**Background**

Builders of small assembly machines buy moulded caps loose and need them in one oriented row. The cap is polypropylene, 20 mm across and 13 mm high, open at one end, and weighs 1.3 g. We want to offer a bench-top piezo vibratory bowl feeder, tooled for this cap. We are a sheet-metal and machining workshop. Press dies cannot be paid for at this volume, and one fitter sets up each machine.

**Goals**

- Deliver 40 caps a minute in single file, mouth up.
- Return rejects and surplus to the heap unaided, also when the outlet is blocked.
- Hold a fill of 2.5 litres or 5 kg.
- Let one person lift the bowl off: 18 kg at most. The whole machine may weigh 80 kg.
- Stand within 700 x 700 mm of bench, lead aside, and no higher than 460 mm.
- Cost under 3,500 euros to make, at 200 machines a year.

**Constraints**

- The controller is given: 0 to 250 V AC, 60 to 300 Hz, 165 mA at most.
- The buyer's receiving track can be set from 260 to 310 mm above the bench.
- The drive must also take buyers' existing bowls, which have a skirt bored to 390.4 mm or a central M16 screw.
- Stands have M6 holding-down holes whose pattern differs from buyer to buyer.
- Compressed air is available at up to 6 bar through 4 mm tube.
- Use is indoors and dry, at 0 to 40 °C, for whole shifts.
- To EN 60204-1, no bare live part may be within reach of a finger, and metal parts are earthed.

The designer's answer:

**Throwing caps uphill**

A cap climbs best if each stroke throws it clear of the track. The bowl therefore has to twist and rise together, and something heavy has to push back. I stand the top plate on three legs that lean 15°, 132 mm from the axis, over an iron base 440 mm across.

I aim for a twist of ±0.1° between bowl and base at 88 Hz. At the legs the rise is about 0.34 of the sideways movement, so the bowl lifts 132 x 0.00175 x 0.34 = 0.078 mm. At 88 Hz that is 24 m/s², or 2.4 g. The base swings back, though. I estimate 1.2 kg m² for it and 0.78 for the bowl with its plate, so the bowl keeps 1.2/1.98 = 0.61 of the twist. The lift is shared by mass: I estimate that 21 of the 68 kg ride on the legs, so the bowl keeps 47/68 = 0.69 of it, and the track lifts at about 1.7 g. That throws a cap. A base of half the inertia and mass would leave 0.43 of the twist, which carries the caps along, and 0.53 of the lift, or 1.3 g, at the same stroke and frequency. So the base is a solid grey iron casting, and most of the 80 kg goes there.

Each leg has two parts in series. Below is a hardened 42CrMo4 core, 80 mm wide and 7.5 thick, with a ceramic bonded to each face. Above it is a plain spring, 4 mm thick and waisted to 48. One thick leaf would be simpler, but it would share the bending evenly. Per unit of width the core is (7.5/4)³ = 6.6 times as stiff as the spring, so the spring takes most of the bend and spares the brittle ceramics.

I estimate 2.8 kN/mm for each leg. Three of them give 3 x 2.8e6 x 0.132² = 146,000 N m/rad, which against the two inertias resonates at 88 Hz. The six ceramics push with about 12 N m when blocked, which alone twists the legs by 0.0047°. The full stroke thus needs a resonant gain of 21, and only a test can show that.

The ceramics are 1.3 mm thick. At 250 V they see 354/1.3 = 272 V/mm peak. Together they hold 0.53 µF and draw 2π x 88 x 0.53e-6 x 250 = 73 mA, well inside the controller's limit. A 0.2 mm glass-epoxy sheet insulates each electrode and overhangs the core's sides by 3 mm. The bonded stack is then cast in soft polyurethane.

The aluminium top plate carries a 390 mm register on three bosses and an M16 thread, so existing bowls fit. Three steel clamps with M10 screws hold our own bowl. Four rubber mounts carry the base, and each has a foot that swings about it. A slot in the foot takes the M6 screw, which suits differing hole patterns.

**Getting the row down to 310 mm**

The cap needs a track with room for its 20 mm. I take 32 mm flat bar, banked 8° toward the wall, in a 390 mm bowl. It climbs 50 mm a turn for 1.8 turns and ends at 384.5 mm. A further turn would raise the machine from 415 to 465 mm, over the limit.

Sorting could be done on the inner track, where rejects simply drop back. But the row would still leave at 384 mm or higher, and the buyer's track takes 310 at most. The row has to come down anyway, so I use the descent for sorting, in tooling round the outside of the bowl. That costs width, which the 700 mm allows, and it needs a pan to bring the rejects home.

Inside the bowl a wiper, set 15.5 mm over the lined track, passes flat caps and pushes those on edge off a length narrowed to 26 mm. Its straight edge comes to about 14.9 mm over the curved track, so its slots let it down by only 1 mm, to 13.9. At 2 mm down it would stand at 12.9 and catch flat caps, which are 13 high. Outside, a banked rail 15 mm wide falls 28 mm. A cap against its lip has its centre 10 mm out and stays on; one in a second row has its centre at 30 and falls. An apron and an outer track take the row on to a tray. There an air jet crosses about 16 mm up, over the flat caps but against any that stand 20 mm high.

The last test is for the mouth. On an open ledge 17 mm wide, three scallops cut the floor away to 6 mm from the fence. A closed base bridges them; an open rim loses its footing and tips off. What remains leaves through a covered chute with 15 mm of headroom.

What the outer tooling rejects lands in a pan that spirals down to an opening in the bowl wall. The opening is 26 mm high when lined, since a cap measures √(20² + 13²) = 23.9 mm across its corners. If the outlet blocks, the row buckles off the same open edges into the pan.

**A bowl without dies**

A cast or pressed bowl would need tooling for every new part that a buyer wants fed. I build it from 304 sheet and bar instead: laser cut, rolled where it curves, wound on edge for the tracks, and TIG welded. Only the floor is spun, to a dome of 600 mm radius that sheds caps to the wall. Most sheet is 2 or 3 mm, which also keeps the bowl liftable. The price is nearly sixty pieces to weld by hand.

Welding pulls the skirt out of round, so it is bored to 390.4 mm afterwards, and the mounting rim is faced in the same set-up. The bowl is then passivated and sprayed with a 1 mm lining for grip and wear. Screwed seats, the rail and the chute's floor stay bare. A balance weight sits opposite the heavy outer tooling, with up to three thin plates to trim it.

The base and top plate are sand cast, since a pattern is cheap beside a die, then machined round the outside and wherever something seats. The cover is 0.8 mm sheet wrapped round the base's spigot and closed by two bought worm clamps. Mounts, ceramics, throttle, gland, terminal block and screws are bought.

**Putting it together**

Feet and mounts go on the base first. The legs are bonded, potted and joined to their springs on the bench, then bolted to the base. Wiring follows, then the top plate, with a shim at each leg, and the cover. The bowl is welded, machined and lined apart; wipers, chute cover, air parts and weight are screwed on; and it is lowered onto the plate and clamped.

**What holds and what is still open**

- 40 caps a minute: missed until a smoother lining is found. With a grippy lining I expect only three in eight good caps to survive the sorting, and half the caps arrive mouth down. That asks for 213 caps a minute on the track, or 4.3 m/min; I expect 3 to 5. At 3 m/min only 150 x 3/16 = 28 would come out, and 40/75 = 0.53 of the good caps would have to survive. So before release exit plate, apron and tray need a smoother lining, to be found by trial until 40 caps a minute come out; it may wear sooner. The model still has the grippy lining on all three.
- Mouth up, single file: to be tested.
- Self-return: to be tested. Rejects may wait at the return opening at low stroke until others push them in; if so, the pan must fall more steeply there.
- Fill: 2.5 litres lies 30 mm deep on average inside the track, up to about 321 mm. The rim is at 376, so it is met. But the return opening ends at 307: if a full heap blocks it, the return shield must reach further round and lower down. The legs carry the 5 kg almost lengthwise, 16 N each.
- Mass: met by estimate, 68 kg in all and 14 kg for the bowl, plus about 0.6 kg of lining; to be weighed.
- Size: met, about 600 x 550 mm and 415 high.
- Cost: not costed; parts and hours must be added up before release. Dieless sheet work, simple castings and bought fittings serve it; the welding hours work against it.
- Controller: met, 73 mA with our bowl and 95 mA with a bare one at 115 Hz.
- Outlet height: met, 287 mm at the fence.
- Existing bowls: seating is met, by register and M16 thread. The clamps take skirts about 3 mm thick and up to 7.5 deep; buyers have yet to be asked for theirs, and other skirts need other clamps.
- Holding down: met where the holes lie 34 to 64 mm from the mounts and outside the base's edge. For other stands it is open: buyers must be asked for their patterns and whether they would drill, or the slots must grow.
- Air: throttle and elbow are rated for 10 bar; the brazed jet block is to be leak tested at 9 bar.
- Surroundings: materials suit them; at 40 °C the steel still squeezes the ceramics by twice what the stroke stretches them. Eight hours are 2.5 million strokes, so fatigue of springs, cores and bonds is to be worked out, then endurance over whole shifts tested.
- Electrical safety: the cover ends 3 mm under the top plate. Three notches in the plate leave wider openings, but behind them the ceramics are cast in resin and the terminals lie over 130 mm down. The base has its own earth screw; legs and bowl are earthed through their screws, the cover on the bare spigot. To be confirmed with a test finger and an earth test.

One weak spot remains in the sorting. A lone cap on edge can wait at the wiper until the row pushes it off. Before release the blade must reach further in, so that such a cap falls by itself.

design.py (build123d, millimetres) builds the pieces and their assembly, and ends with product, the parts list, where each made piece names the folder of its shop programs. Its other words: bodies: what moves as one, the first standing still; joins: how the copies of a body hold; joints: a tree, each at 0 in the pose drawn; after: joints that move first; holds_by: the pair that keeps a setting, or hand, or load; lifts_off: kept on by its weight, or free to be pulled out; stops: copies that meet at the end of a range; springs: their two ends; order: each copy with the way it comes from, and how far; show: about six seconds of the product at work; in_place: wound, tied or threaded where it sits; yearly: how many are made in a year; spec: the ratings, loads, sizes and flows of such a product; turn: leaves its place by turning; drives: what moves each axis; tools: tool points with their payload; harnesses: wires and cables with their ends, holds and runs, cut to length. Part 1 of 4:

FILE: design.py
"""Piezo vibratory bowl feeder, 390 size, with a tooled bowl that feeds clockwise.

Angles run anticlockwise from +x. A place on the bowl is (radius, angle) or (radius, angle, height above the bench).
The curved sheets of the bowl share their origin, the foot of the bowl's axis, as they do in the welding fixture.
"""
import math

from build123d import *


ON_FLOOR = (Align.CENTER, Align.CENTER, Align.MIN)
HANGING = (Align.CENTER, Align.CENTER, Align.MAX)
ALONG_X = (Align.MIN, Align.CENTER, Align.CENTER)
CLEARANCE = {3: 3.4, 4: 4.5, 8: 9, 10: 11}  # ISO 273 medium
PITCH = {3: 0.5, 4: 0.7, 8: 1.25, 10: 1.5, 16: 2}  # ISO 261 coarse
TAP_DRILL = {3: 2.5, 4: 3.3, 8: 6.8, 10: 8.5, 16: 14}
CAP_HEAD = {3: (5.5, 2.5), 4: (7, 3), 8: (13, 6), 10: (16, 8)}  # ISO 4762: head, key
PAN_HEAD = {3: (5.6, 2.4), 4: (8, 3.1)}  # ISO 7045: head, height
SUNK_HEAD, SINK_D = 5.5, 5.8  # ISO 7046 M3: head, and its countersink
NUT = {3: (5.5, 2.4), 8: (13, 6.8)}  # ISO 4032: flats, height
WASHER = {3: (3.2, 7, 0.5), 4: (4.3, 9, 0.8), 8: (8.4, 16, 1.6), 10: (10.5, 20, 2)}  # ISO 7089: bore, outside, thickness
LOCK_WASHER = {3: (3.1, 6.2, 0.8), 4: (4.1, 7.6, 0.9), 8: (8.1, 14.8, 2), 10: (10.2, 16, 2.5)}  # DIN 127 B (M10: DIN 7980), likewise
EARTH_WASHER, EARTH_TEETH = (4.3, 8, 0.5), 11  # DIN 6798 A, likewise
CAP_SCREWS = {"Leg": (10, 40), "Clamp": (10, 40), "Weight": (8, 30), "Bracket": (4, 12), "Tooling": (3, 6), "Jet": (3, 12)}  # thread, length
SUNK_SCREWS = {"Shield": (3, 5), "Wiper": (3, 10)}
WIRING_SCREW, THROTTLE_SCREW = (4, 10), (3, 25)

# Castings
RIM_DRAFT, POCKET_DRAFT, CAST_R, STOCK, LEAD_IN = 1, 3, 3, 4, 1

# Base
BASE_R, BASE_Z, BASE_RIM_Z, BASE_TOP, COVER_LAND = 220, 26, 73, 75, 4
DECK_Z, RECESS_R, RECESS_Z, RECESS_CORNER, PARTING_Z = 66, 160, 35, 6, 38
SPIGOT_R, SPIGOT_WALL, SPIGOT_TOP = 190, 10, 90
POCKET_Z, POCKET_APEX, POCKET_R, SPOT_FACE_D, SPOT_FACE = 41, 166, 22, 22, 2
NUT_SEAT_Z = POCKET_Z - SPOT_FACE
SEAT_W, SEAT_L, SEAT_TOP, SEAT_RUN_OUT, SEAT_CORNER, SEAT_ROOM = 76, 50, 101, 3, 6, 12
EYE_R, EYE_ANGLES, EYE_THREAD, EYE_DRILL, EYE_FACE_D = 150, (48, 228), 20, 25, 28  # for two lifting eyes DIN 580 M10
BASE_PROFILE = ((BASE_R - LEAD_IN, BASE_Z), (BASE_R, BASE_Z + LEAD_IN), (BASE_R, BASE_RIM_Z - LEAD_IN), (BASE_R - LEAD_IN, BASE_RIM_Z),
                (SPIGOT_R + COVER_LAND, BASE_TOP), (SPIGOT_R, BASE_TOP), (SPIGOT_R, SPIGOT_TOP - LEAD_IN), (SPIGOT_R - LEAD_IN, SPIGOT_TOP))

# Mounts and feet
MOUNT_CIRCLE_R, MOUNT_ANGLES = 190, [81.5 + 90 * k for k in range(4)]
MOUNT_D, MOUNT_PLATE, MOUNT_THREAD, MOUNT_STUD, MOUNT_RUBBER_D = 32, 2, 8, 34, 30
MOUNT_BUSH, MOUNT_TAPPED, MOUNT_MOUTH, STUD_FLANGE = (12.5, 14), 13, (9.5, 2), (9, 1)
FOOT_T, FOOT_HUB_R, FOOT_TIP_R, FOOT_STUD = 3, 21, 12, 12
FOOT_SLOT_AT, FOOT_SLOT_RUN, FOOT_SLOT_W = 49, 30, 7  # for M6 holding-down screws
FOOT_ANGLES = [81.5, 165, 229, 329.5]
MOUNT_H = BASE_Z - FOOT_T

# Legs: x across, y up the leg from its lower edge, z forward from the seat
LEG_ANGLES = [84 + 120 * k for k in range(3)]
LEG_R, LEG_Y, LEG_Z, LEG_LEAN = 132, -28, 81, 15
LEG_W, LEG_GRIP, LEG_HOLES = 68, 22, 36
CORE_W, CORE_L, CORE_T = 80, 105, 7.5
CERAMIC_W, CERAMIC_L, CERAMIC_T, CERAMIC_BORDER, CERAMIC_MARK = 78, 54, 1.3, 1, 2
FOIL_W, FOIL_L, FOIL_T, FOIL_CORNER, FOIL_BEND_R = CERAMIC_W - 2 * CERAMIC_BORDER, CERAMIC_L - 2 * CERAMIC_BORDER, 0.4, 3, 0.6
CREEPAGE, OVERHANG = 2.5, 3  # the insulator reaches past the electrode's ends and the core's sides, as 250 V ask even without the jacket
INSULATOR_W, INSULATOR_L, INSULATOR_T = CORE_W + 2 * OVERHANG, FOIL_L + 2 * CREEPAGE, 0.2
TAIL_W, TAIL_Y, TAIL_X, TAIL_LAP = 5, 6, INSULATOR_W / 2 + 1, 6
TAIL_SPAN = CORE_T + 2 * INSULATOR_T + FOIL_T + CERAMIC_T
JACKET_L, JACKET_T, JACKET_SIDE, JACKET_R, JACKET_WELL_D = 59, 16, 2.5, 2, 4
SPRING_L, SPRING_T, SPRING_WAIST, SPRING_NOTCH_R, SPRING_CORNER = 86, 4, 48, 20, 3
RETAINER_T, NUT_BAR_T, RETAINER_EDGE, SHIM_T = 10, 15, 1, 1
LEG_THREAD, LEG_DRILL = 26, 31
LOW_ROW, MID_ROW = LEG_GRIP / 2, CORE_L - LEG_GRIP / 2
TOP_ROW = MID_ROW + SPRING_L - LEG_GRIP
TOP_SEAT = SHIM_T
STROKE = 0.1  # degrees each way
# The top spring lies behind the core, so that the middle joint lifts the bowl as it rocks, and the throw is steeper than the lean
STROKE_RISE = math.tan(math.radians(LEG_LEAN)) + 1.5 * (CORE_T + SPRING_T) / 2 / (TOP_ROW - LOW_ROW - LEG_GRIP)
STROKE_LEAD = 2 * math.pi * LEG_R * STROKE_RISE

# Top plate and bowl clamps
PLATE_R, PLATE_TOP, PLATE_T = 190, 252, 24
PLATE_Z = PLATE_TOP - PLATE_T
BOSS_W, CENTRE_THREAD = 44, 16
REGISTER_PLAY, BOSS_FLAT = 0.2, 0.6
NOTCH_X, NOTCH_Y, NOTCH_R, RELIEF_W, RELIEF_Y = 82, (19, 86), 8, 14, 0
LUG_W, LUG_L, LUG_H, LUG_Y, SEAT_SOLID_Y = 84, 44, 5, 12, -50
WEB_T, RIB_T, RIM_T, HUB_R, RIB_COUNT, ARM_L, BAY_R, BAY_FLOOR_R = 12, 12, 14, 32, 6, 98, 6, 5
CLAMP_ANGLES = [6.5 + 120 * k for k in range(3)]
CLAMP_W, CLAMP_L, CLAMP_STEP, CLAMP_HEEL, CLAMP_RELIEF, CLAMP_EDGE = 26, 29, 6, 4, 1.5, 0.5
CLAMP_BORE_D, CLAMP_BORE = 18, 13

# Cover
COVER_T, COVER_TOP, SEAM_ANGLE, SEAM_GAP = 0.8, 225, 271, 5
COVER_GRIP = 0.4  # the worm clamps draw it this far onto the spigot
COVER_R = SPIGOT_R - COVER_GRIP + COVER_T
TONGUE_H, TONGUE_GAP = 10, 0.1
STRIP_W, STRIP_T, STRIP_CROWN, STRIP_Z, STRIP_H = 25, 1, 3, 97, 92
STRIP_BARB, STRIP_BARB_L = 2, 4  # it also catches low down, where the seam stands 2.5 wider on the spigot
BAND_HEIGHTS, BAND_W, BAND_T, BAND_SPAN = (85, 205.5), 13, 0.7, 23.5
BAND_TAIL, BAND_LAP, BAND_SLOT, BAND_SLOT_FIRST, BAND_SLOT_PITCH, BAND_SLOTS = 2, 0.4, (1.3, 7), 1.2, 0.8, 6  # along the band in degrees
WORM_ANGLE, WORM_D, WORM_L, WORM_HOUSING_D, WORM_SADDLE_W, WORM_PLAY = 5, 8, 17, 11, 16, 0.2
WORM_NECK, WORM_HEAD, WORM_SLOT, WORM_TIP = (7, 3), 6, (1.2, 2), (4, 2)
WORM_R = COVER_R + 2 * BAND_T + WORM_D / 2

# Bowl shell. Its sizes are those of the bare metal, and leave room for a sprayed lining; the seats of all that is screwed on stay bare.
BOWL_R, WALL_T, SHEET_T, THIN_T, LINING_T = 195, 3, 2, 1.5, 1
BUTT_GAP = 0.04  # degrees left open for the weld at the end of a rolled cone
WALL_R, REGISTER_R, SKIRT_R = BOWL_R + WALL_T, BOWL_R, BOWL_R + REGISTER_PLAY
HEEL_R = REGISTER_R - BOSS_FLAT
CLAMP_STEPS = ((CLAMP_HEEL - PLATE_T / 2, CLAMP_RELIEF), (PLATE_T / 2 - CLAMP_STEP - CLAMP_RELIEF, WALL_R - HEEL_R))  # edge, depth
PLATE_PROFILE = ((REGISTER_R, PLATE_Z - LUG_H), (REGISTER_R, PLATE_TOP - LEAD_IN), (REGISTER_R - LEAD_IN, PLATE_TOP))  # the 390 register
WALL_Z, RIM_Z = PLATE_TOP - CLAMP_STEP, 376
RIM_RISE = ((294, RIM_Z), (322, 378.5), (349.5, 381))
RING_W = 10
DOME_R, DOME_TOP = 600, 302
WEIGHT_ANGLE, WEIGHT_Z, WEIGHT, WEIGHT_PAD, WEIGHT_HOLES = 100, 350, (112, 70, 15), (25, 50, 15), 26
TRIM_PLATE, TRIM_COUNT = (*WEIGHT[:2], 1.5), 3
RETURN_ANGLES, RETURN_TOP = (109, 163), 307  # 26 clear when lined, for a cap of 24 across its corners
WALL_PORT, WALL_PORT_D = (335.5, 355), 2
EXTENSION_FOOT, EXTENSION_TOP = 243, ((236.5, 400.5), (160, 407.5), (76, 410.5))

# Inner track: one helix, banked toward the wall so that the parts run along it. Its angles count on past 360 for the lower turns.
TRACK_W, NARROW_W, TRACK_T, TRACK_PITCH, TRACK_BANK, TRACK_TOP = 32, 26, 3, 50, 8, 384.5
TRACK_START, NARROW_START, EXIT_ANGLE = 13 + 2 * 360, 131, 76
SCALLOP_START, SCALLOP_END = 355, 273
RAMP_APEX = (84, 0, 309.5)
RAMP_TIP, RAMP_WAIST, RAMP_CORNER_R = (188, 160), (152, 90), 135
RAMP_NOSE_R, RAMP_PLAY = 3, 0.35  # where the ramp is let into the floor
RISER_END, RISER_GAP = 70, 0.1
SKIRT_END, SKIRT_PROUD, SHIELD_PAD_END = 244.6 + 360, 0.3, 222 + 360
SHIELD_TOP, SHIELD_H = ((244.5, 310), (190, 321.5), (134, 337)), 30
SHIELD_SCREWS = ((239, 301), (226.5, 304))
FEATHER_ANGLE, FEATHER_LAND = 15, 0.2  # the leading end of the wiper
WIPER_ROOT, WIPER_BEND, WIPER_TIP, WIPER_TOP, WIPER_T, WIPER_FLAT = 37.5, 24, (176, 326), (381, 382, 384), 2, 3
WIPER_EDGE = ((BOWL_R, WIPER_ROOT), (190, 0), (WIPER_TIP[0], WIPER_TIP[1] - 360))
HEADROOM = 15  # under the chute's wiper and cover: a flat cap passes, one on its edge doesn't
WIPER_GAP, WIPER_SETTING = 15.5, 1  # over the lined track, and how far the slots in the wall let it be set each way
WIPER_SCREWS = ((34.5, 369.5), (27.5, 370.5))

# Exit from the bowl
EXIT_END, EXIT_APEX = 19, (25, -25, 414)
EXIT_FENCE = ((WALL_R, 77), (230.5, 46.5), (247, 9))
EXIT_FENCE_Z, EXIT_FENCE_TOP, EXIT_FENCE_CORNER, EXIT_PORT = 378.5, (414.5, 413, 412), 5, (20, 388.5)
EXIT_GUIDE = ((171, 73), (204, 46), (222.5, EXIT_END + BUTT_GAP))
CAP_R, CAP_Z = (175, 200), 386
BULKHEAD_ANGLE, STAY_ANGLE, STAY_W, STAY_TOP = 20, 17, 6, 390
STAY_ARM, STAY_ROOT = (362, 368), 352

# Return pan
PAN_R, PAN_TILT, PAN_STEP_ANGLE, PAN_START = 266, 1, 274.5, 381
UPPER_PAN_Z, LOWER_PAN_Z = 286, (280.5, 278.5, 275)  # the lower floor at the step, the gate and the end of the return opening
PAN_WALL_TOP = ((PAN_STEP_ANGLE, 360.5), (320, 372), (PAN_START, 375))
TRAY_ANGLE = 189
LOW_WALL, LOW_WALL_TOP = ((PAN_R, PAN_STEP_ANGLE), (265, 235), (277, TRAY_ANGLE)), (306, 311, 303)
RETURN_WALL, RETURN_WALL_TOP = ((281.5, TRAY_ANGLE), (267, 165), (247, 146)), 305
PAN_END_Y, PAN_END_STEP = 22, 119  # where the wall leaves the chute, and the angle at which it is clear of it
GATE_ANGLES, GATE_Z, GATE_SCREWS = (189.5, 211), (276, 306), ((206.5, 297), (203.5, 297))
GATE_JAMB = 200.5  # the wall is open from here to the tray, right down to the floor
GUARD_ANGLES, GUARD_Z, GUARD_CORNER = (328.5, 381.5), (354, 405.5), 3
GUARD_SCREWS = [(angle, 362) for angle in (332, 345, 367)]
FLAP_FOOT, FLAP_HEAD, FLAP_TIP = (GUARD_ANGLES[0], 376), (345, GUARD_Z[1]), (253, 329.5, 393)

# Outer tooling
RAIL_R, RAIL_W, RAIL_START, RAIL_END = 222, 15, 378.9, 279
RAIL_Z, RAIL_PITCH, RAIL_BANK = 352.5, 102, 8
RAIL_LIP, WEB_R = 2.5, RAIL_R - SHEET_T  # the web stands this far over the rail's low edge
RAIL_STRIP_W = 3
LEDGE_R, LEDGE_START, LEDGE_DROP = 242, 306, 14.5
RAIL_STRUT, RAIL_STRUT_AT = (16, 10), (341.5, 345)
APRON_Z, APRON_SLOPE = 346.5, 24
APRON_START, APRON_END, APRON_R = 278.5, 222.5, 244
CATCH_START, CATCH_T, CATCH_PORT = 310, 5, (209, 307)
LANDING_TOP, LANDING_R = ((222, 278, 350), (246, 278, 348), (232, 261.5, 333.5)), RAIL_R
GUSSET_ANGLES, GUSSET_Z, GUSSET_L = (276, 226), 318, 28
DAM_ANGLE, DAM_H = 258.5, 11
SHELF_R, SHELF_CORNER, SHELF_TIP = 268, 266.5, (251, 277)
APRON_FENCE_R, APRON_FENCE_ANGLES, APRON_FENCE_H, APRON_FENCE_LEAN, APRON_FENCE_CORNER = 242, (257.5, 278), 31, 14, 2
PORT_D, PORT_ANGLE, PORT_UP = 4, 261.5, 21.5
BRIDGE_ANGLE, BRIDGE_W, BRIDGE_T, BRIDGE_TOP = 276.5, 15, 5, 359
FENCE_CENTRE, FENCE_R, FENCE_Z, FENCE_H, FENCE_LEAN, FENCE_END = (-5.5, 1.5), 267, 312, 24, 14, 183
BRACE_ANGLE, BRACE_SIDE, BRACE_Z, BRACE_SLOPE, BRACE_RUN = 195, 20, 342, 19, 45
GUIDE_RAIL, GUIDE_W, GUIDE_T = ((238, 194, 325.5), (236, 180, 322.5), (232, 158.5, 318)), 6, 4
GUIDE_STAY, GUIDE_STAY_AT = (10, 10, 37), (158.5, 322)
BAFFLE_L, BAFFLE_H, BAFFLE_TOE, BAFFLE_LEAN = 44, 18, 2, 35
FINGER_R, FINGER_ANGLE, FINGER_D, FINGER_L, FINGER_SEAT = 249, 190, 3, 20, 4
BRACKET_ANGLE, BRACKET_TOP, BRACKET_W, BRACKET_T = 304.5, 359, 15, 3
BRACKET_FLAT, BRACKET_TOE, BRACKET_BEND, BRACKET_BEND_R, BRACKET_CORNER = 25, 3, 40, 30, 2
BRACKET_SLOT, BRACKET_SCREWS = (7, 31), ((BRACKET_ANGLE, 352), (BRACKET_ANGLE, 339.5))
NUT_PLATE = (12, 25, 5)
ROD_D, ROD_L, ROD_LAP, ROD_DROOP = 5, 138, 7, 1

# Outlet tray and chute: the chute's x is its distance from the axis, and parts run toward -y. Widths count along its floor, from the fence.
TRAY_R, TRAY_IN_R, TRAY_Z, TRAY_TOP = 301, 244, 296, 321
TRAY_LIP_ANGLE, TRAY_ARCH = 162, 306.5
DROP_R, DROP_START, DROP_FULL = 266, 181, 171  # opposite the jet the tray's edge gives way as far as these caps need
TRAY_PLANE = ((TRAY_R, TRAY_LIP_ANGLE, 302), (TRAY_R, TRAY_ANGLE, 307), (TRAY_IN_R, 179, 313.5))
CHUTE_ANGLE, CHUTE_X, CHUTE_FENCE_TOP = 125, 249, 319
CHUTE_W, CHUTE_END, CHUTE_Z, CHUTE_BANK, CHUTE_FALL = 23.5, -120, 300, 8, 2.5
CHUTE_START = math.sqrt(TRAY_R ** 2 - CHUTE_X ** 2)
SORT_W, SORT_START, SORT_END = 17, 80, 12  # the open ledge, narrower than a cap
SORT_CUT_W, SORT_CUT_ROOT, SORT_CUT_SKEW, SORT_CUT_FIRST, SORT_CUT_PITCH, SORT_CUT_COUNT = 11, 6, 35, 67, 18, 3  # its scallops
SORT_CUT_RELIEF_Y, SORT_CUT_RELIEF = 80, 8
CHUTE_WIPER_Y, CHUTE_WIPER_TIP, CHUTE_WIPER_PAD, CHUTE_WIPER_PITCH = (104, 152), (19, 78, 10), (10, 40, 6), 20
CHUTE_GUIDE_T, CHUTE_GUIDE_START, CHUTE_NOSE = 6, -8, 60
CHUTE_STRUT_Y, CHUTE_STRUT_Z = -75, (262, 276)
CHUTE_SCREW_Y, CHUTE_SCREW_PITCH, CHUTE_THREAD, CHUTE_DRILL = -30, 80, 7, 10
CHUTE_TONGUE, CHUTE_COVER_FULL, CHUTE_COVER_GAP = (8, -13), -33, 0.5  # width and tip of the tongue

# Air jet: x outward, y toward the inlet
AIR_Z, AIR_TUBE_D, AIR_BORE, AIR_BEND_R, TUBE_GRIP = 305, 4, 2.4, 16, 12
THROTTLE_ANGLE, THROTTLE_R, THROTTLE_L, THROTTLE_D = 184, 314.5, 46, 13
TOWER_D, TOWER_H, TOWER_COLLAR, THROTTLE_LUG, THROTTLE_LUG_D = 16, 14, (13, 1.5), (11, 8), 8
NEEDLE_D, NEEDLE_PITCH, NEEDLE_LIFT, NEEDLE_TOP, KNOB_D, KNOB_H = 5, 0.5, 2, 28, 9, 4
LOCK_NUT_D, LOCK_NUT_H, NEEDLE_SEAT = 11, 5, 1.5  # the seat lies this far under the bore's axis
NEEDLE_SHUT, NEEDLE_OPEN = 360 * NEEDLE_LIFT / NEEDLE_PITCH, 720  # degrees from its setting
ELBOW_Y, ELBOW_RISE, ELBOW_L, ELBOW_D, ELBOW_HEEL_D, ELBOW_NECK_D = 34, 33, 14, 12, 10.5, 9
ELBOW_EYE, ELBOW_EYE_D, ELBOW_EYE_T, ELBOW_WEB_D, ELBOW_COLLAR = 7, 5.5, 5, 8.5, (10, 1.5)
RING_H, RING_GRIP, RING_NECK = 8, (12, 9), (7, 2)
COLLET_D, COLLET_L, COLLET_BARB, COLLET_BARB_L = 6, 4, 0.4, 1
JET_ANGLE, JET_R, JET_BLOCK, JET_D = 166, 308, (8, 30, 25), 1.5
JET_FOOT, NOZZLE_Z, NOZZLE_RISE, JET_RISER = -9, 12, 10, 22.5  # the jet runs 16 over the tray
JET_RISER_D, JET_PLUG_D, JET_PLUG_L, JET_PLUG_SEAT_D = 2.5, 3, 5, 3.1
JET_SCREW, JET_SOCKET, JET_SOCKET_D, JET_PASSAGE = (9, 11), 8, 4.1, 17

# The work: moulded caps, waiting on the first turn of the track
WORK_D, WORK_H, WORK_WALL, WORK_COUNT = 20, 13, 1.5, 10
WORK_ANGLE, WORK_SPACING, WORK_GAP = 235 + 360, 10, 0.1
WORK_RUN = WORK_ANGLE - EXIT_ANGLE - WORK_SPACING / 2

# Lead
LEAD_D = 5.7
PAD_Z, BLOCK_PAD_D, GLAND_PAD_D, EARTH_PAD_D = 71, 56, 28, 18
GLAND_AT, EARTH_AT = (-8, -72), (-46, -58)
GLAND_D, GLAND_PITCH, GLAND_THREAD, GLAND_AF, GLAND_H, GLAND_TAPPED, GLAND_MOUTH = 12, 1.5, 8, 15, 22, 12, 16
GLAND_HEXES, GLAND_DOME = ((0, 3.5), (5.5, 13)), (14.5, 3)
BLOCK, BLOCK_FLANGE, BLOCK_HOLES, POLE_PITCH = (24, 34, 20), (48, 12, 3), 36, 12
ENTRY_PITCH, ENTRY_D, ENTRY_DEPTH, BLOCK_BUTTON = 8, 4, 4, (2.5, 5, 1)
POST_AT, POST_D, POST_TOP = (54, -26), 30, 96
PAIR_D, CLIP_T, CLIP_W, CLIP_REACH, CLIP_GAP = 4, 1.2, 10, 10, 0.2
M4_THREAD, M4_DRILL = 11, 14
EARTH_WASHER_T, EARTH_LUG_T = EARTH_WASHER[2], 0.8
TIE_W, TIE_T, TIE_HEAD = 2.5, 1, (4.7, 5, 3.6)
TIE_SPREAD = 3.4  # from the middle of a tie to each of its three strands
TIE_MARKS = (((31, -229, 7.5), -52, 0), ((73, -253, 7), -8, 30))  # place, heading, roll
LEAD_WAY = [[*GLAND_AT, RECESS_Z], [-3, -100, 7], [4, -140, 4], [15, -198, 5]]
FIRST_LOOP = [[88, -235, 9], [81, -210, 11], [58, -198, 11], [35, -206, 4]]
BIGHT = [[27, -255, 3], [36, -266, 3], [52, -255, 3]]
SECOND_LOOP = [[85, -229, 3], [74, -208, 3], [52, -203, 4], [36, -213, 9]]
SHEATH_END, CORE_WAYS = 114, ([-6, -55, 138], [-22, -84, 134])
BOOT_AT, BOOT_ANGLE = (131, -276), -4
BOOT_L, BOOT_D, BOOT_H, BOOT_STRETCH, BOOT_GRIP = 67, 9, 16, 0.5, 3
BOOT_FLARE = ((31, 9.2, 9.2), (37, 11, 10.2), (49, 20, 14.8), (54, 22, BOOT_H), (58, 20, 14))  # place, width, height
PLUG_L, PLUG_BODY, PLUG_IN, PLUG_PITCH = 32, (21, 16, 9), 11, 4.2
PLUG_NOSE, PLUG_CAVITY = (13, 7), (9, 3.4, 3.4)
LATCH_ENDS, LATCH_W, LATCH_T, LATCH_GAP, LATCH_POST, LATCH_HOOK, LATCH_PAD = (12, 30), 4, 1.2, 1.3, 1.2, (2.5, 1), (6, 7)


def sin(angle):
    return math.sin(math.radians(angle))


def cos(angle):
    return math.cos(math.radians(angle))


def tan(angle):
    return math.tan(math.radians(angle))


def polar(radius, angle, z=0):
    return Vector(radius * cos(angle), radius * sin(angle), z)


def outward(radius, angle, z):
    """A place on a round wall: z points outward, y up."""
    return Plane(polar(radius, angle, z), x_dir=polar(1, angle + 90), z_dir=polar(1, angle)).location


def plane_through(*places):
    """The plane through three places, facing up."""
    a, b, c = (polar(*place) for place in places)
    normal = (b - a).cross(c - a)
    return Plane(a, x_dir=b - a, z_dir=normal if normal.Z > 0 else -normal)


def edge_plane(radius, marks):
    """The plane through three (angle, height) marks on a round wall."""
    return plane_through(*[(radius, *mark) for mark in marks])


def rising_plane(z, tilt):
    """A plane that crosses the axis at z and rises toward +x."""
    return Plane((0, 0, z), x_dir=(cos(tilt), 0, sin(tilt)), z_dir=(-sin(tilt), 0, cos(tilt)))


def circle_through(places):
    arc = Edge.make_three_point_arc(*[polar(*place) for place in places])
    return arc.arc_center, arc.radius


def reach(places, angle, offset=0):
    """How far from the axis the arc through three places lies at this angle."""
    centre, radius = circle_through(places)
    along = centre.dot(polar(1, angle))
    return along + math.sqrt((radius + offset) ** 2 - centre.length ** 2 + along ** 2)


def on_arc(places, angle, z, offset):
    """A place on the wall through three places: z points outward, y up."""
    centre, radius = circle_through(places)
    way = polar(reach(places, angle), angle) - centre
    return Pos(centre) * outward(radius + offset, math.degrees(math.atan2(way.Y, way.X)), z)


def track_z(angle, radius=BOWL_R):
    """Height of the running face of the inner track."""
    return TRACK_TOP - (angle - EXIT_ANGLE) * TRACK_PITCH / 360 + (BOWL_R - radius) * tan(TRACK_BANK)


def rail_z(angle):
    """Height of the middle of the rail's running face."""
    return RAIL_Z + (angle - RAIL_END) * RAIL_PITCH / 360


def level_of(plane, radius, angle):
    return plane.intersect(Axis(polar(radius, angle), (0, 0, 1))).Z


def place_of(point):
    return math.hypot(point.X, point.Y), math.degrees(math.atan2(point.Y, point.X))


def dome_z(radius):
    return DOME_TOP - DOME_R + math.sqrt(DOME_R ** 2 - radius ** 2)


def apron_z(radius):
    return APRON_Z - (radius - WALL_R) * tan(APRON_SLOPE)


def under_apron(radius):
    return apron_z(radius) - SHEET_T / cos(APRON_SLOPE)


def under_chute(x, y):
    return CHUTE_Z + (y - CHUTE_START) * tan(CHUTE_FALL) + ((CHUTE_X - x) * sin(CHUTE_BANK) - SHEET_T) / cos(CHUTE_BANK) / cos(CHUTE_FALL)


def cone_z(apex, radius, angle):
    """Height of the entry ramp or the exit plate: cones with the track's bank, which climb because their apex lies off the axis."""
    return apex[2] - (polar(radius, angle) - Vector(apex[:2])).length * tan(TRACK_BANK)


def under_cone(apex, radius, angle):
    return cone_z(apex, radius, angle) - SHEET_T / cos(TRACK_BANK)


def arc(radius, start, end):
    return (radius, start), (radius, (start + end) / 2), (radius, end)


def part_arc(places, start, end, offset=0):
    """Three places from start to end on the arc through three others."""
    return [(reach(places, angle, offset), angle) for angle in (start, (start + end) / 2, end)]


def outline(*runs):
    """A sketch in plan: each run is an arc through three places or a single corner, and lines join the runs."""
    runs = [[polar(*place) for place in run] for run in runs]
    with BuildSketch() as plan:
        with BuildLine():
            for run, following in zip(runs, runs[1:] + runs[:1]):
                if len(run) == 3:
                    ThreePointArc(*run)
                if (following[0] - run[-1]).length > 1e-6:
                    Line(run[-1], following[0])
        make_face()
    return plan.sketch


def sector(inner, outer, start, end):
    return outline(arc(inner, start, end), arc(outer, end, start))


def teardrop(hub_r, tip_r, length):
    """Two circles, the smaller one along x, and their tangents."""
    flank = math.degrees(math.acos((hub_r - tip_r) / length))
    with BuildSketch() as plan:
        with BuildLine():
            hub = CenterArc((0, 0), hub_r, flank, 360 - 2 * flank)
            tip = CenterArc((length, 0), tip_r, -flank, 2 * flank)
            Line(hub @ 1, tip @ 0)
            Line(tip @ 1, hub @ 0)
        make_face()
    return plan.sketch


def rolled(places, thickness):
    """The plan of a rolled strip whose inner face runs through three places."""
    centre, radius = circle_through(places)
    outer = [centre + (polar(*place) - centre) * (1 + thickness / radius) for place in reversed(places)]
    return outline(places, [(p.length, math.degrees(math.atan2(p.Y, p.X))) for p in outer])


def stand(plan, low, high, mode=Mode.ADD):
    """Extrudes a plan between two heights."""
    return extrude(Pos(0, 0, low) * plan, amount=high - low, dir=(0, 0, 1), mode=mode)


def plate_under(plane, plan, thickness):
    """A flat sheet with square edges, whose upper face lies in the plane and covers the plan."""
    prism = stand(plan, 0, 2 * RIM_Z, Mode.PRIVATE)
    face = prism.intersect(Face.make_rect(4 * TRAY_R, 4 * TRAY_R, plane)).faces()[0]
    return extrude(face, amount=thickness, dir=-plane.z_dir)


def cone_sheet(apex, slope, plan):
    """A conical sheet with square edges, whose upper face falls from the apex and covers the plan."""
    drop = TRAY_R * tan(slope)
    cone = Pos(apex) * Solid.make_cone(TRAY_R, TRAY_R / 10, 0.9 * drop, Plane.XY.offset(-drop)).faces().filter_by(GeomType.CONE)[0]
    face = stand(plan, 0, 2 * RIM_Z, Mode.PRIVATE).intersect(cone).faces()[0]
    return thicken(face, amount=SHEET_T, normal_override=(0, 0, -1))


def along_helix(section, start, end, z, pitch, mode=Mode.ADD):
    """Sweeps an upright section from one angle up to another; its heights count from z at the start."""
    place = Pos(0, 0, z) * Rot(0, 0, start)
    path = Edge.make_helix(pitch, abs(end - start) * pitch / 360, BOWL_R, lefthand=end < start)
    return sweep(place * section, path=place * path, is_frenet=True, mode=mode)


def along_track(section, start, end, mode=Mode.ADD):
    """Clockwise up the inner track; heights count from its seam with the wall."""
    return along_helix(section, start, end, track_z(start), TRACK_PITCH, mode)


def track_bar(width, start, end):
    """A length of the inner track: flat bar, wound on edge."""
    with BuildPart() as bar:
        with BuildSketch(Plane.XZ, mode=Mode.PRIVATE) as section:
            with Locations((BOWL_R, 0)):
                Rectangle(width, TRACK_T, rotation=-TRACK_BANK, align=Align.MAX)
        along_track(section.sketch, start, end)
    return bar.part


def drill(places, diameter, depth=4 * WALL_T):
    """Through holes in sheet, along the z of each place."""
    with Locations(*places):
        Cylinder(diameter / 2, depth, mode=Mode.SUBTRACT)


def countersink(places):
    """Holes for countersunk M3 screws, into the -z of each place on a hollow face."""
    drill(places, CLEARANCE[3])
    with Locations(*[place * Pos(0, 0, 1) for place in places]):
        Cone(1, SINK_D / 2 + 1, SINK_D / 2, align=HANGING, mode=Mode.SUBTRACT)


def tap(places, size, thread, drilled):
    """Blind tapped holes, into the -z of each place."""
    with Locations(*places):
        Cylinder(size / 2, thread, align=HANGING, mode=Mode.SUBTRACT)
        Cylinder(TAP_DRILL[size] / 2, drilled, align=HANGING, mode=Mode.SUBTRACT)


def cast_block(plan, height, corner=CAST_R):
    """A prism on a plan, which narrows by its draft as it rises; the far edges are rounded."""
    with BuildPart(mode=Mode.PRIVATE) as block:
        extrude(plan, amount=abs(height), dir=(0, 0, height))
        level = plan.faces()[0].center().Z
        draft(block.faces() - block.faces().filter_by(Plane.XY), Plane((0, 0, level), z_dir=(0, 0, height)), POCKET_DRAFT)
        fillet(block.edges().group_by(Axis.Z)[-1 if height > 0 else 0], corner)
    return block.part


def turn_to(profile, top):
    """Takes off all that lies outside a profile of (radius, height), beneath it, or over the height top."""
    (_, low), (radius, high) = profile[0], profile[-1]
    with BuildSketch(Plane.XZ) as section:
        Polygon((0, low), *profile, *[(radius, top)] * (top > high), (0, top), align=None)
    revolve(section.sketch, axis=Axis.Z, mode=Mode.INTERSECT)


def square_cut(sheet, thickness, wall):
    """The plane of a square edge, where a slanting sheet first touches a wall; it faces as the wall does."""
    seam = sheet.offset(thickness * (sheet.z_dir.dot(wall.z_dir) < 0)).intersect(wall)
    normal = seam.direction.cross(sheet.z_dir)
    return Plane(seam.position, z_dir=normal * normal.dot(wall.z_dir))


def on_bracket_bend(angle):
    """A place on the back of the rod bracket, this far round its bend."""
    return Pos(BRACKET_AXIS.position) * Rot(-angle, 0, 0) * Pos(0, 0, -BRACKET_AXIS.position.Z)


def leg_row(row, depth, flip=False):
    """The two screw places of one joint, on every leg."""
    return [leg * Pos(side * LEG_HOLES / 2, row, depth) * Rot(0, 180 * flip, 0) for leg in LEGS for side in (-1, 1)]


LEG = Pos(LEG_R, LEG_Y, LEG_Z) * Rot(90 - LEG_LEAN, 0, 0)
LEGS = [Rot(0, 0, angle) * LEG for angle in LEG_ANGLES]
RESONATORS = [leg * Pos(0, CORE_L / 2, CORE_T / 2) for leg in LEGS]
CORE_FACES = [Rot(flip, 0, 0) * Pos(0, 0, CORE_T / 2) for flip in (0, 180)]
BONDS = [resonator * face for resonator in RESONATORS for face in CORE_FACES]
SOLDER_SPOTS = [Pos(-TAIL_X - FOIL_T, side * TAIL_Y, 0) * Rot(0, -90, 0) for side in (1, -1)]
EYES = [Pos(polar(EYE_R, angle, DECK_Z - SPOT_FACE)) for angle in EYE_ANGLES]
MOUNTS = [Pos(polar(MOUNT_CIRCLE_R, angle)) for angle in MOUNT_ANGLES]
CLAMPS = [outward(HEEL_R, angle, PLATE_Z + PLATE_T / 2) for angle in CLAMP_ANGLES]
BANDS = [Pos(0, 0, z) * Rot(0, 0, SEAM_ANGLE) for z in BAND_HEIGHTS]
WORM = Rot(0, 0, WORM_ANGLE) * Pos(WORM_R, 0, 0) * Rot(-90, 0, 0)
TERMINALS, GLAND, EARTH_SCREW = Pos(0, 0, PAD_Z), Pos(*GLAND_AT, PAD_Z), Pos(*EARTH_AT, PAD_Z)
BLOCK_SCREWS = [TERMINALS * Pos(side * BLOCK_HOLES / 2, 0, 0) for side in (1, -1)]
POSTS = [Rot(0, 0, angle) * Pos(*POST_AT, POST_TOP) * Rot(0, 0, -90) for angle in LEG_ANGLES]
CLIPS, CLIP_SCREWS = ([post * Pos(side * CLIP_REACH / 2, 0, 0) for post in POSTS] for side in (-1, 1))
PADS = [(TERMINALS, BLOCK_PAD_D), (GLAND, GLAND_PAD_D), (EARTH_SCREW, EARTH_PAD_D), *[(post, POST_D) for post in POSTS]]
BOOT = Pos(*BOOT_AT, BOOT_H / 2) * Rot(0, 0, BOOT_ANGLE)
TIES = [Pos(*at) * Rot(0, 0, heading) * Rot(roll, 0, 0) for at, heading, roll in TIE_MARKS]
TRACK_R = BOWL_R - TRACK_W * cos(TRACK_BANK) - TRACK_T * sin(TRACK_BANK)
RAMP_END = TRACK_START % 360
RAMP_EDGE = (RAMP_TIP, RAMP_WAIST, (RAMP_CORNER_R, RAMP_END + BUTT_GAP))
WORK_IN = WORK_D / 2 + WORK_H * tan(TRACK_BANK) + WORK_GAP
WORK_SLOPE = math.degrees(math.atan(TRACK_PITCH / (2 * math.pi * (BOWL_R - WORK_IN))))
WORK = [Rot(0, 0, angle) * Pos(BOWL_R, 0, track_z(angle)) * Rot(0, TRACK_BANK, 0) * Pos(-WORK_IN, 0, 0) * Rot(-WORK_SLOPE, 0, 0)
        for angle in range(WORK_ANGLE, WORK_ANGLE + WORK_COUNT * WORK_SPACING, WORK_SPACING)]
EXIT_GUIDE_APEX = (*EXIT_APEX[:2], EXIT_APEX[2] + SHEET_T / cos(TRACK_BANK))
APRON_APEX = (0, 0, apron_z(0))
APRON_IN_R = WALL_R + SHEET_T * sin(APRON_SLOPE)
PAN_TIP = (BOWL_R, RETURN_ANGLES[0] + 0.4)
UPPER_PAN = rising_plane(UPPER_PAN_Z, PAN_TILT)
LOWER_PAN = plane_through(*[(*place, z) for place, z in zip((LOW_WALL[0], LOW_WALL[-1], PAN_TIP), LOWER_PAN_Z)])
PAN_STEP_Z = level_of(LOWER_PAN, WALL_R, PAN_STEP_ANGLE)
LEDGE = plane_through(*[(r, angle, rail_z(angle) - LEDGE_DROP) for r, angle in ((RAIL_R, RAIL_END), (LEDGE_R, RAIL_END), (LEDGE_R, LEDGE_START))])
LANDING = plane_through(*LANDING_TOP)
WIPER_UNDER = plane_through(*[(r, angle, track_z(360 + angle, r) + LINING_T + WIPER_GAP) for r, angle in WIPER_EDGE])
WIPER_OVER = plane_through(*[(*place, z) for place, z in zip(WIPER_EDGE, WIPER_TOP)])
WIPER_SLOTS = [outward(WALL_R, *mark) for mark in WIPER_SCREWS]
PAN_OUT_R, TRAY_OUT_R, SHIELD_R = PAN_R + WALL_T, TRAY_R + WALL_T, TRACK_R - SHEET_T
SHIELD_SINKS, WIPER_SINKS = ([outward(radius, *mark) * Rot(0, 180, 0) for mark in marks]
                             for radius, marks in ((SHIELD_R, SHIELD_SCREWS), (BOWL_R - WIPER_T, WIPER_SCREWS)))
TRACK_SKIRT_R = SHIELD_R - SKIRT_PROUD
WIPER_FEATHER = Plane(polar(BOWL_R - FEATHER_LAND, WIPER_ROOT, WIPER_TOP[0]), x_dir=polar(1, WIPER_ROOT - 90), z_dir=polar(-1, WIPER_ROOT))
FLAP = plane_through((PAN_OUT_R, *FLAP_FOOT), (PAN_OUT_R, *FLAP_HEAD), FLAP_TIP)
FLAP_ANGLE = (FLAP_FOOT[0] + FLAP_HEAD[0]) / 2
FLAP_SEAM = (polar(PAN_OUT_R, *FLAP_FOOT), FLAP.intersect(Axis(polar(PAN_OUT_R, FLAP_ANGLE), (0, 0, 1))), polar(PAN_OUT_R, *FLAP_HEAD))
GUIDE = plane_through(*GUIDE_RAIL)
GUIDE_END = outward(WALL_R, *GUIDE_STAY_AT)
GUIDE_LINE = Edge.make_three_point_arc(*[polar(*place) for place in GUIDE_RAIL])
BAFFLE_AT = (GUIDE_RAIL[0][1] - JET_ANGLE) / (GUIDE_RAIL[0][1] - GUIDE_RAIL[-1][1])
BAFFLE = Plane(GUIDE_LINE @ BAFFLE_AT, GUIDE_LINE % BAFFLE_AT, GUIDE.z_dir).location * Pos(0, GUIDE_W / 2, 0) * Rot(-BAFFLE_LEAN, 0, 0)
FINGER = Rot(0, 0, FINGER_ANGLE) * Pos(FINGER_R, FINGER_SEAT, apron_z(FINGER_R)) * Rot(0, APRON_SLOPE, 0) * Pos(0, 0, FINGER_D / 2) * Rot(90, 0, 0)
CHUTE = Rot(0, 0, CHUTE_ANGLE)
CHUTE_LINE = Pos(CHUTE_X, CHUTE_START, CHUTE_Z) * Rot(CHUTE_FALL, 0, 0) * Pos(0, -CHUTE_START, 0)
CHUTE_BED = CHUTE * CHUTE_LINE * Rot(0, CHUTE_BANK, 0)
CHUTE_WEB = polar(RETURN_WALL[-1][0], RETURN_WALL[-1][1] - CHUTE_ANGLE)
PAN_CORNER = place_of((CHUTE * Pos(CHUTE_WEB.X, PAN_END_Y)).position)
PAN_END = (PAN_CORNER, tuple((a + b) / 2 for a, b in zip(PAN_CORNER, PAN_TIP)), PAN_TIP)
CHUTE_HOLES = [Pos(CHUTE_GUIDE_T / 2, CHUTE_SCREW_Y - k * CHUTE_SCREW_PITCH, 0) for k in range(2)]
CHUTE_BACK = CHUTE_BED * Pos(-CHUTE_W - CHUTE_GUIDE_T, 0, HEADROOM)
CHUTE_PAD_X = (SHEET_T - (HEADROOM - CHUTE_WIPER_PAD[2]) * sin(CHUTE_BANK)) / cos(CHUTE_BANK) + CHUTE_WIPER_PAD[0] / 2
CHUTE_WIPER = CHUTE_BED * Pos(CHUTE_PAD_X, sum(CHUTE_WIPER_Y) / 2, HEADROOM)
CHUTE_SCREWS = [*[CHUTE_BACK * hole * Pos(0, 0, THIN_T) for hole in CHUTE_HOLES],
                *[CHUTE_WIPER * Pos(0, side * CHUTE_WIPER_PITCH / 2, THIN_T) for side in (1, -1)]]
BRACE = Rot(0, 0, BRACE_ANGLE) * Pos(WALL_R, 0, BRACE_Z) * Rot(0, BRACE_SLOPE, 0)
BRACKET = outward(PAN_OUT_R, BRACKET_ANGLE, BRACKET_TOP)
BRACKET_AXIS = Axis((0, -BRACKET_FLAT, BRACKET_T + BRACKET_BEND_R), (-1, 0, 0))
ROD = BRACKET * on_bracket_bend(BRACKET_BEND) * Rot(0, 0, -ROD_DROOP) * Pos(-ROD_LAP, 0, BRACKET_T + ROD_D / 2) * Rot(0, 90, 0)
BRACKET_PITCH = BRACKET_SCREWS[0][1] - BRACKET_SCREWS[1][1]
BRACKET_NUT = outward(math.sqrt(PAN_R ** 2 - (NUT_PLATE[0] / 2) ** 2) - NUT_PLATE[2], BRACKET_ANGLE, BRACKET_SCREWS[1][1] + BRACKET_PITCH / 2)
BALANCE = outward(WALL_R, WEIGHT_ANGLE, WEIGHT_Z)
THROTTLE = Rot(0, 0, THROTTLE_ANGLE) * Pos(THROTTLE_R, 0, AIR_Z)
THROTTLE_HALF = THROTTLE_R - TRAY_OUT_R
THROTTLE_HOLES = [Pos(THROTTLE_HALF, side * THROTTLE_LUG[0], THROTTLE_LUG[1]) * Rot(0, 90, 0) for side in (1, -1)]
ELBOW = THROTTLE * Pos(0, ELBOW_Y, 0) * Rot(0, ELBOW_RISE - 90, 0)
JET = Rot(0, 0, JET_ANGLE) * Pos(JET_R, 0, AIR_Z)
AIR_BEND = THROTTLE_ANGLE - JET_ANGLE
AIR_PATH = (Vector(0, TUBE_GRIP - THROTTLE_L / 2), Vector(0, (THROTTLE_R * cos(AIR_BEND) - JET_R) / sin(AIR_BEND)),
            (THROTTLE.inverse() * JET * Pos(0, JET_BLOCK[1] / 2 - JET_SOCKET, 0)).position)

NOZZLE, JET_SOLE = Pos(0, 0, NOZZLE_Z) * Rot(0, NOZZLE_RISE - 90, 0), Pos(0, 0, JET_FOOT) * Rot(180, 0, 0)
JET_PORT = outward(TRAY_OUT_R, JET_ANGLE, AIR_Z + NOZZLE_Z + round((JET_R - TRAY_R) * tan(NOZZLE_RISE)))
JET_HOLES = [Pos(JET_BLOCK[0] / 2, side * JET_SCREW[0], JET_SCREW[1]) * Rot(0, 90, 0) for side in (1, -1)]
SHEET_SCREWS = [*[outward(PAN_OUT_R + THIN_T, *mark) for mark in GUARD_SCREWS],
                *[on_arc(LOW_WALL, *mark, WALL_T + THIN_T) for mark in GATE_SCREWS], *CHUTE_SCREWS]


# ---------------------------------------------------------------- drive

def base_casting():
    """The counter-mass as cast, with stock on its outside and on its pads."""
    with BuildPart() as casting:
        with BuildSketch(Plane.XZ) as section:
            sole, shoulder, crest = BASE_Z - STOCK, BASE_TOP + STOCK, SPIGOT_TOP + STOCK
            inside, rim, lean = SPIGOT_R - SPIGOT_WALL, BASE_R + STOCK, tan(POCKET_DRAFT)
            Polygon((0, RECESS_Z), (RECESS_R, RECESS_Z), (RECESS_R + (RECESS_Z - sole) * lean, sole),
                    (rim, sole), (rim + (shoulder - PARTING_Z) * tan(RIM_DRAFT), PARTING_Z), (rim, BASE_RIM_Z + STOCK),
                    (SPIGOT_R + STOCK + (crest - shoulder) * lean, shoulder), (SPIGOT_R + STOCK, crest),
                    (inside + (crest - DECK_Z) * lean, crest), (inside, DECK_Z), (0, DECK_Z), align=None)
            fillet(section.vertices().filter_by(lambda v: v.X > 0 and v.Y > PARTING_Z + 1), CAST_R)
            fillet(section.vertices().sort_by_distance((RECESS_R, RECESS_Z))[0], RECESS_CORNER)
        revolve(axis=Axis.Z)
        # Spring seats, and pads for the wiring
        with BuildSketch(Plane.XY.offset(DECK_Z), mode=Mode.PRIVATE) as seat:
            with Locations((LEG_R, LEG_Y - STOCK)):
                RectangleRounded(SEAT_W, SEAT_L, SEAT_CORNER, align=(Align.CENTER, Align.MIN))
        block = cast_block(seat.sketch, SEAT_TOP - DECK_Z)
        with Locations(*[Rot(0, 0, angle) for angle in LEG_ANGLES]):
            add(block)
        for place, diameter in PADS:
            height = place.position.Z + STOCK / 2 - DECK_Z
            with Locations(place * Pos(0, 0, STOCK / 2)):
                Cone(diameter / 2, diameter / 2 - height * lean, height, align=HANGING)
        deck = casting.faces().filter_by(Plane.XY).filter_by_position(Axis.Z, DECK_Z - 1, DECK_Z + 1)[0]
        fillet([edge for wire in deck.inner_wires() for edge in wire.edges()], CAST_R)
        # Rim pockets for the mount nuts
        with BuildSketch(Plane.XY.offset(crest + 1), mode=Mode.PRIVATE) as plan:
            flare = (crest + 1 - POCKET_Z) * lean
            apex, half = POCKET_APEX - flare / sin(45), 2 * (BASE_R - POCKET_APEX)
            Polygon((apex, 0), (apex + half, -half), (apex + half, half), align=None)
            fillet(plan.vertices().sort_by(Axis.X)[0], POCKET_R + flare)
        pocket = cast_block(plan.sketch, POCKET_Z - crest - 1)
        with Locations(*[Rot(0, 0, angle) for angle in MOUNT_ANGLES]):
            add(pocket, mode=Mode.SUBTRACT)
    return casting.part


def make_base():
    with BuildPart() as base:
        add(base_casting())
        turn_to((*BASE_PROFILE, (SPIGOT_R - SPIGOT_WALL, SPIGOT_TOP)), SEAT_TOP + STOCK)
        with Locations(*[leg * Pos(0, -SEAT_RUN_OUT, 0) for leg in LEGS]):
            Box(SEAT_W, 2 * LEG_GRIP, SEAT_ROOM, align=(Align.CENTER, Align.MIN, Align.MIN), mode=Mode.SUBTRACT)
        tap(leg_row(LOW_ROW, 0), 10, LEG_THREAD, LEG_DRILL)
        # Mount holes and threads for lifting eyes, all spot faced
        with Locations(*[mount * Pos(0, 0, NUT_SEAT_Z) for mount in MOUNTS]):
            Cylinder(SPOT_FACE_D / 2, STOCK, align=ON_FLOOR, mode=Mode.SUBTRACT)
        with Locations(*EYES):
            Cylinder(EYE_FACE_D / 2, STOCK, align=ON_FLOOR, mode=Mode.SUBTRACT)
        with Locations(*MOUNTS):
            Cylinder(CLEARANCE[8] / 2, POCKET_Z, align=ON_FLOOR, mode=Mode.SUBTRACT)
        tap(EYES, 10, EYE_THREAD, EYE_DRILL)
        # Pads and threads for terminal block, clips, earth screw and gland
        for place, diameter in PADS:
            with Locations(place):
                Cylinder(diameter / 2, STOCK, align=ON_FLOOR, mode=Mode.SUBTRACT)
        tap([*BLOCK_SCREWS, *CLIP_SCREWS, EARTH_SCREW], 4, M4_THREAD, M4_DRILL)
        with Locations(GLAND):
            Hole(GLAND_D / 2, GLAND_TAPPED)
        with Locations(Pos(*GLAND_AT, RECESS_Z) * Rot(180, 0, 0)):
            CounterSinkHole((GLAND_D - GLAND_PITCH) / 2, GLAND_MOUTH / 2, PAD_Z - RECESS_Z, 90)
    return base.part


def make_foot():
    with BuildPart() as foot:
        with BuildSketch():
            add(teardrop(FOOT_HUB_R, FOOT_TIP_R, FOOT_SLOT_AT + FOOT_SLOT_RUN / 2))
            with Locations((FOOT_SLOT_AT, 0)):
                SlotCenterToCenter(FOOT_SLOT_RUN, FOOT_SLOT_W, mode=Mode.SUBTRACT)
        extrude(amount=FOOT_T)
    return foot.part


def leg_holes(length):
    """A pair of holes for each joint that a plate of this length spans, about its middle."""
    return GridLocations(LEG_HOLES, length - LEG_GRIP, 2, 2 if length > LEG_GRIP else 1).local_locations


def leg_plate(length, thickness, width=LEG_W):
    with BuildPart(mode=Mode.PRIVATE) as plate:
        with BuildSketch():
            Rectangle(width, length)
            with Locations(*leg_holes(length)):
                Circle(CLEARANCE[10] / 2, mode=Mode.SUBTRACT)
        extrude(amount=thickness)
    return plate.part


def clamp_bar(thickness, hole):
    """Its long edges are rounded, so that they don't notch the spring."""
    with BuildPart() as bar:
        with BuildSketch(Plane.YZ):
            RectangleRounded(LEG_GRIP, thickness, RETAINER_EDGE, align=(Align.CENTER, Align.MIN))
        extrude(amount=LEG_W / 2, both=True)
        with Locations(*leg_holes(LEG_GRIP)):
            Hole(hole / 2)
    return bar.part


def make_resonator_core():
    return leg_plate(CORE_L, CORE_T, CORE_W)


def make_insulator():
    """Glass cloth and epoxy between the earthed core and the electrode. It overhangs the core, and carries the tail clear of its edge."""
    with BuildPart() as insulator:
        with BuildSketch():
            RectangleRounded(INSULATOR_W, INSULATOR_L, JACKET_R)
        extrude(amount=INSULATOR_T)
    return insulator.part


def electrode_foil():
    with BuildSketch() as foil:
        RectangleRounded(FOIL_W, FOIL_L, FOIL_CORNER)
    return foil.sketch


def make_electrode():
    """It is bonded under one ceramic. After the cure its tail is folded to suit the stack, and soldered to the outer silver of the other."""
    with BuildPart() as electrode:
        root, tip, far = -FOIL_W / 2, TAIL_LAP - FOIL_W / 2, -TAIL_SPAN - FOIL_T
        extrude(electrode_foil(), amount=FOIL_T)
        with BuildSketch(Plane.XZ.offset(TAIL_Y)) as tail:
            Polygon((root, FOIL_T), (-TAIL_X - FOIL_T, FOIL_T), (-TAIL_X - FOIL_T, far), (tip, far), (tip, far + FOIL_T),
                    (-TAIL_X, far + FOIL_T), (-TAIL_X, 0), (root, 0), align=None)
            outer, inner = tail.vertices().group_by(Axis.X)[:2]
            fillet(outer, FOIL_BEND_R + FOIL_T)
            fillet(inner, FOIL_BEND_R)
        extrude(amount=TAIL_W / 2, both=True)
    return electrode.part


def make_piezo_ceramic():
    """Soft PZT of 270 pm/V, at 272 V/mm peak. Both faces are silvered to the electrode's size; a border round them and the edges are bare.

    It is bought poled, and the cut corner tells its faces apart: all six are bonded with the plus face away from the core.
    The electrodes cross, so that one of a pair lengthens as the other shortens."""
    with BuildPart() as ceramic:
        Box(CERAMIC_W, CERAMIC_L, CERAMIC_T, align=ON_FLOOR)
        chamfer(ceramic.edges().filter_by(Axis.Z).sort_by_distance((CERAMIC_W, CERAMIC_L, 0))[0], CERAMIC_MARK)
    return ceramic.part


def epoxy_bead():
    """The plain epoxy of the bond, where it fills the groove round the electrode and bears the ceramic's border."""
    with BuildPart() as bead:
        extrude(make_piezo_ceramic().faces().sort_by(Axis.Z)[0], amount=FOIL_T, dir=(0, 0, 1))
        add(make_electrode(), mode=Mode.SUBTRACT)
    return bead.part


def resonator_stack():
    """The bonded core, about its middle."""
    layers = [(0, make_insulator()), (INSULATOR_T, make_electrode()), (INSULATOR_T, epoxy_bead()), (INSULATOR_T + FOIL_T, make_piezo_ceramic())]
    return [Pos(0, 0, -CORE_T / 2) * make_resonator_core(), *[face * Pos(0, 0, z) * layer for z, layer in layers for face in CORE_FACES]]


def make_resonator_jacket():
    """Soft resin, cast round the bonded core against oil, dust and fingers. The leads are soldered on in two wells, then sealed with silicone."""
    stack = resonator_stack()
    with BuildPart() as jacket:
        with Locations((INSULATOR_W / 2 + JACKET_SIDE, 0, 0)):
            Box(INSULATOR_W / 2 + TAIL_X + FOIL_T + 2 * JACKET_SIDE, JACKET_L, JACKET_T, align=(Align.MAX, Align.CENTER, Align.CENTER))
        fillet(jacket.edges(), JACKET_R)
        with Locations(*SOLDER_SPOTS):
            Cylinder(JACKET_WELL_D / 2, JACKET_SIDE, align=ON_FLOOR, mode=Mode.SUBTRACT)
        add(stack, mode=Mode.SUBTRACT)
    return jacket.part


def make_top_spring():
    with BuildPart() as spring:
        add(leg_plate(SPRING_L, SPRING_T))
        with GridLocations(SPRING_WAIST + 2 * SPRING_NOTCH_R, 0, 2, 1):
            Cylinder(SPRING_NOTCH_R, SPRING_T, align=ON_FLOOR, mode=Mode.SUBTRACT)
        fillet(spring.edges().filter_by(Axis.Z).filter_by(lambda e: abs(e.center().X) > LEG_W / 2 - 1), SPRING_CORNER)
    return spring.part


def make_retainer():
    return clamp_bar(RETAINER_T, CLEARANCE[10])


def make_threaded_retainer():
    return clamp_bar(NUT_BAR_T, 10)


def make_shim():
    return leg_plate(LEG_GRIP, SHIM_T)
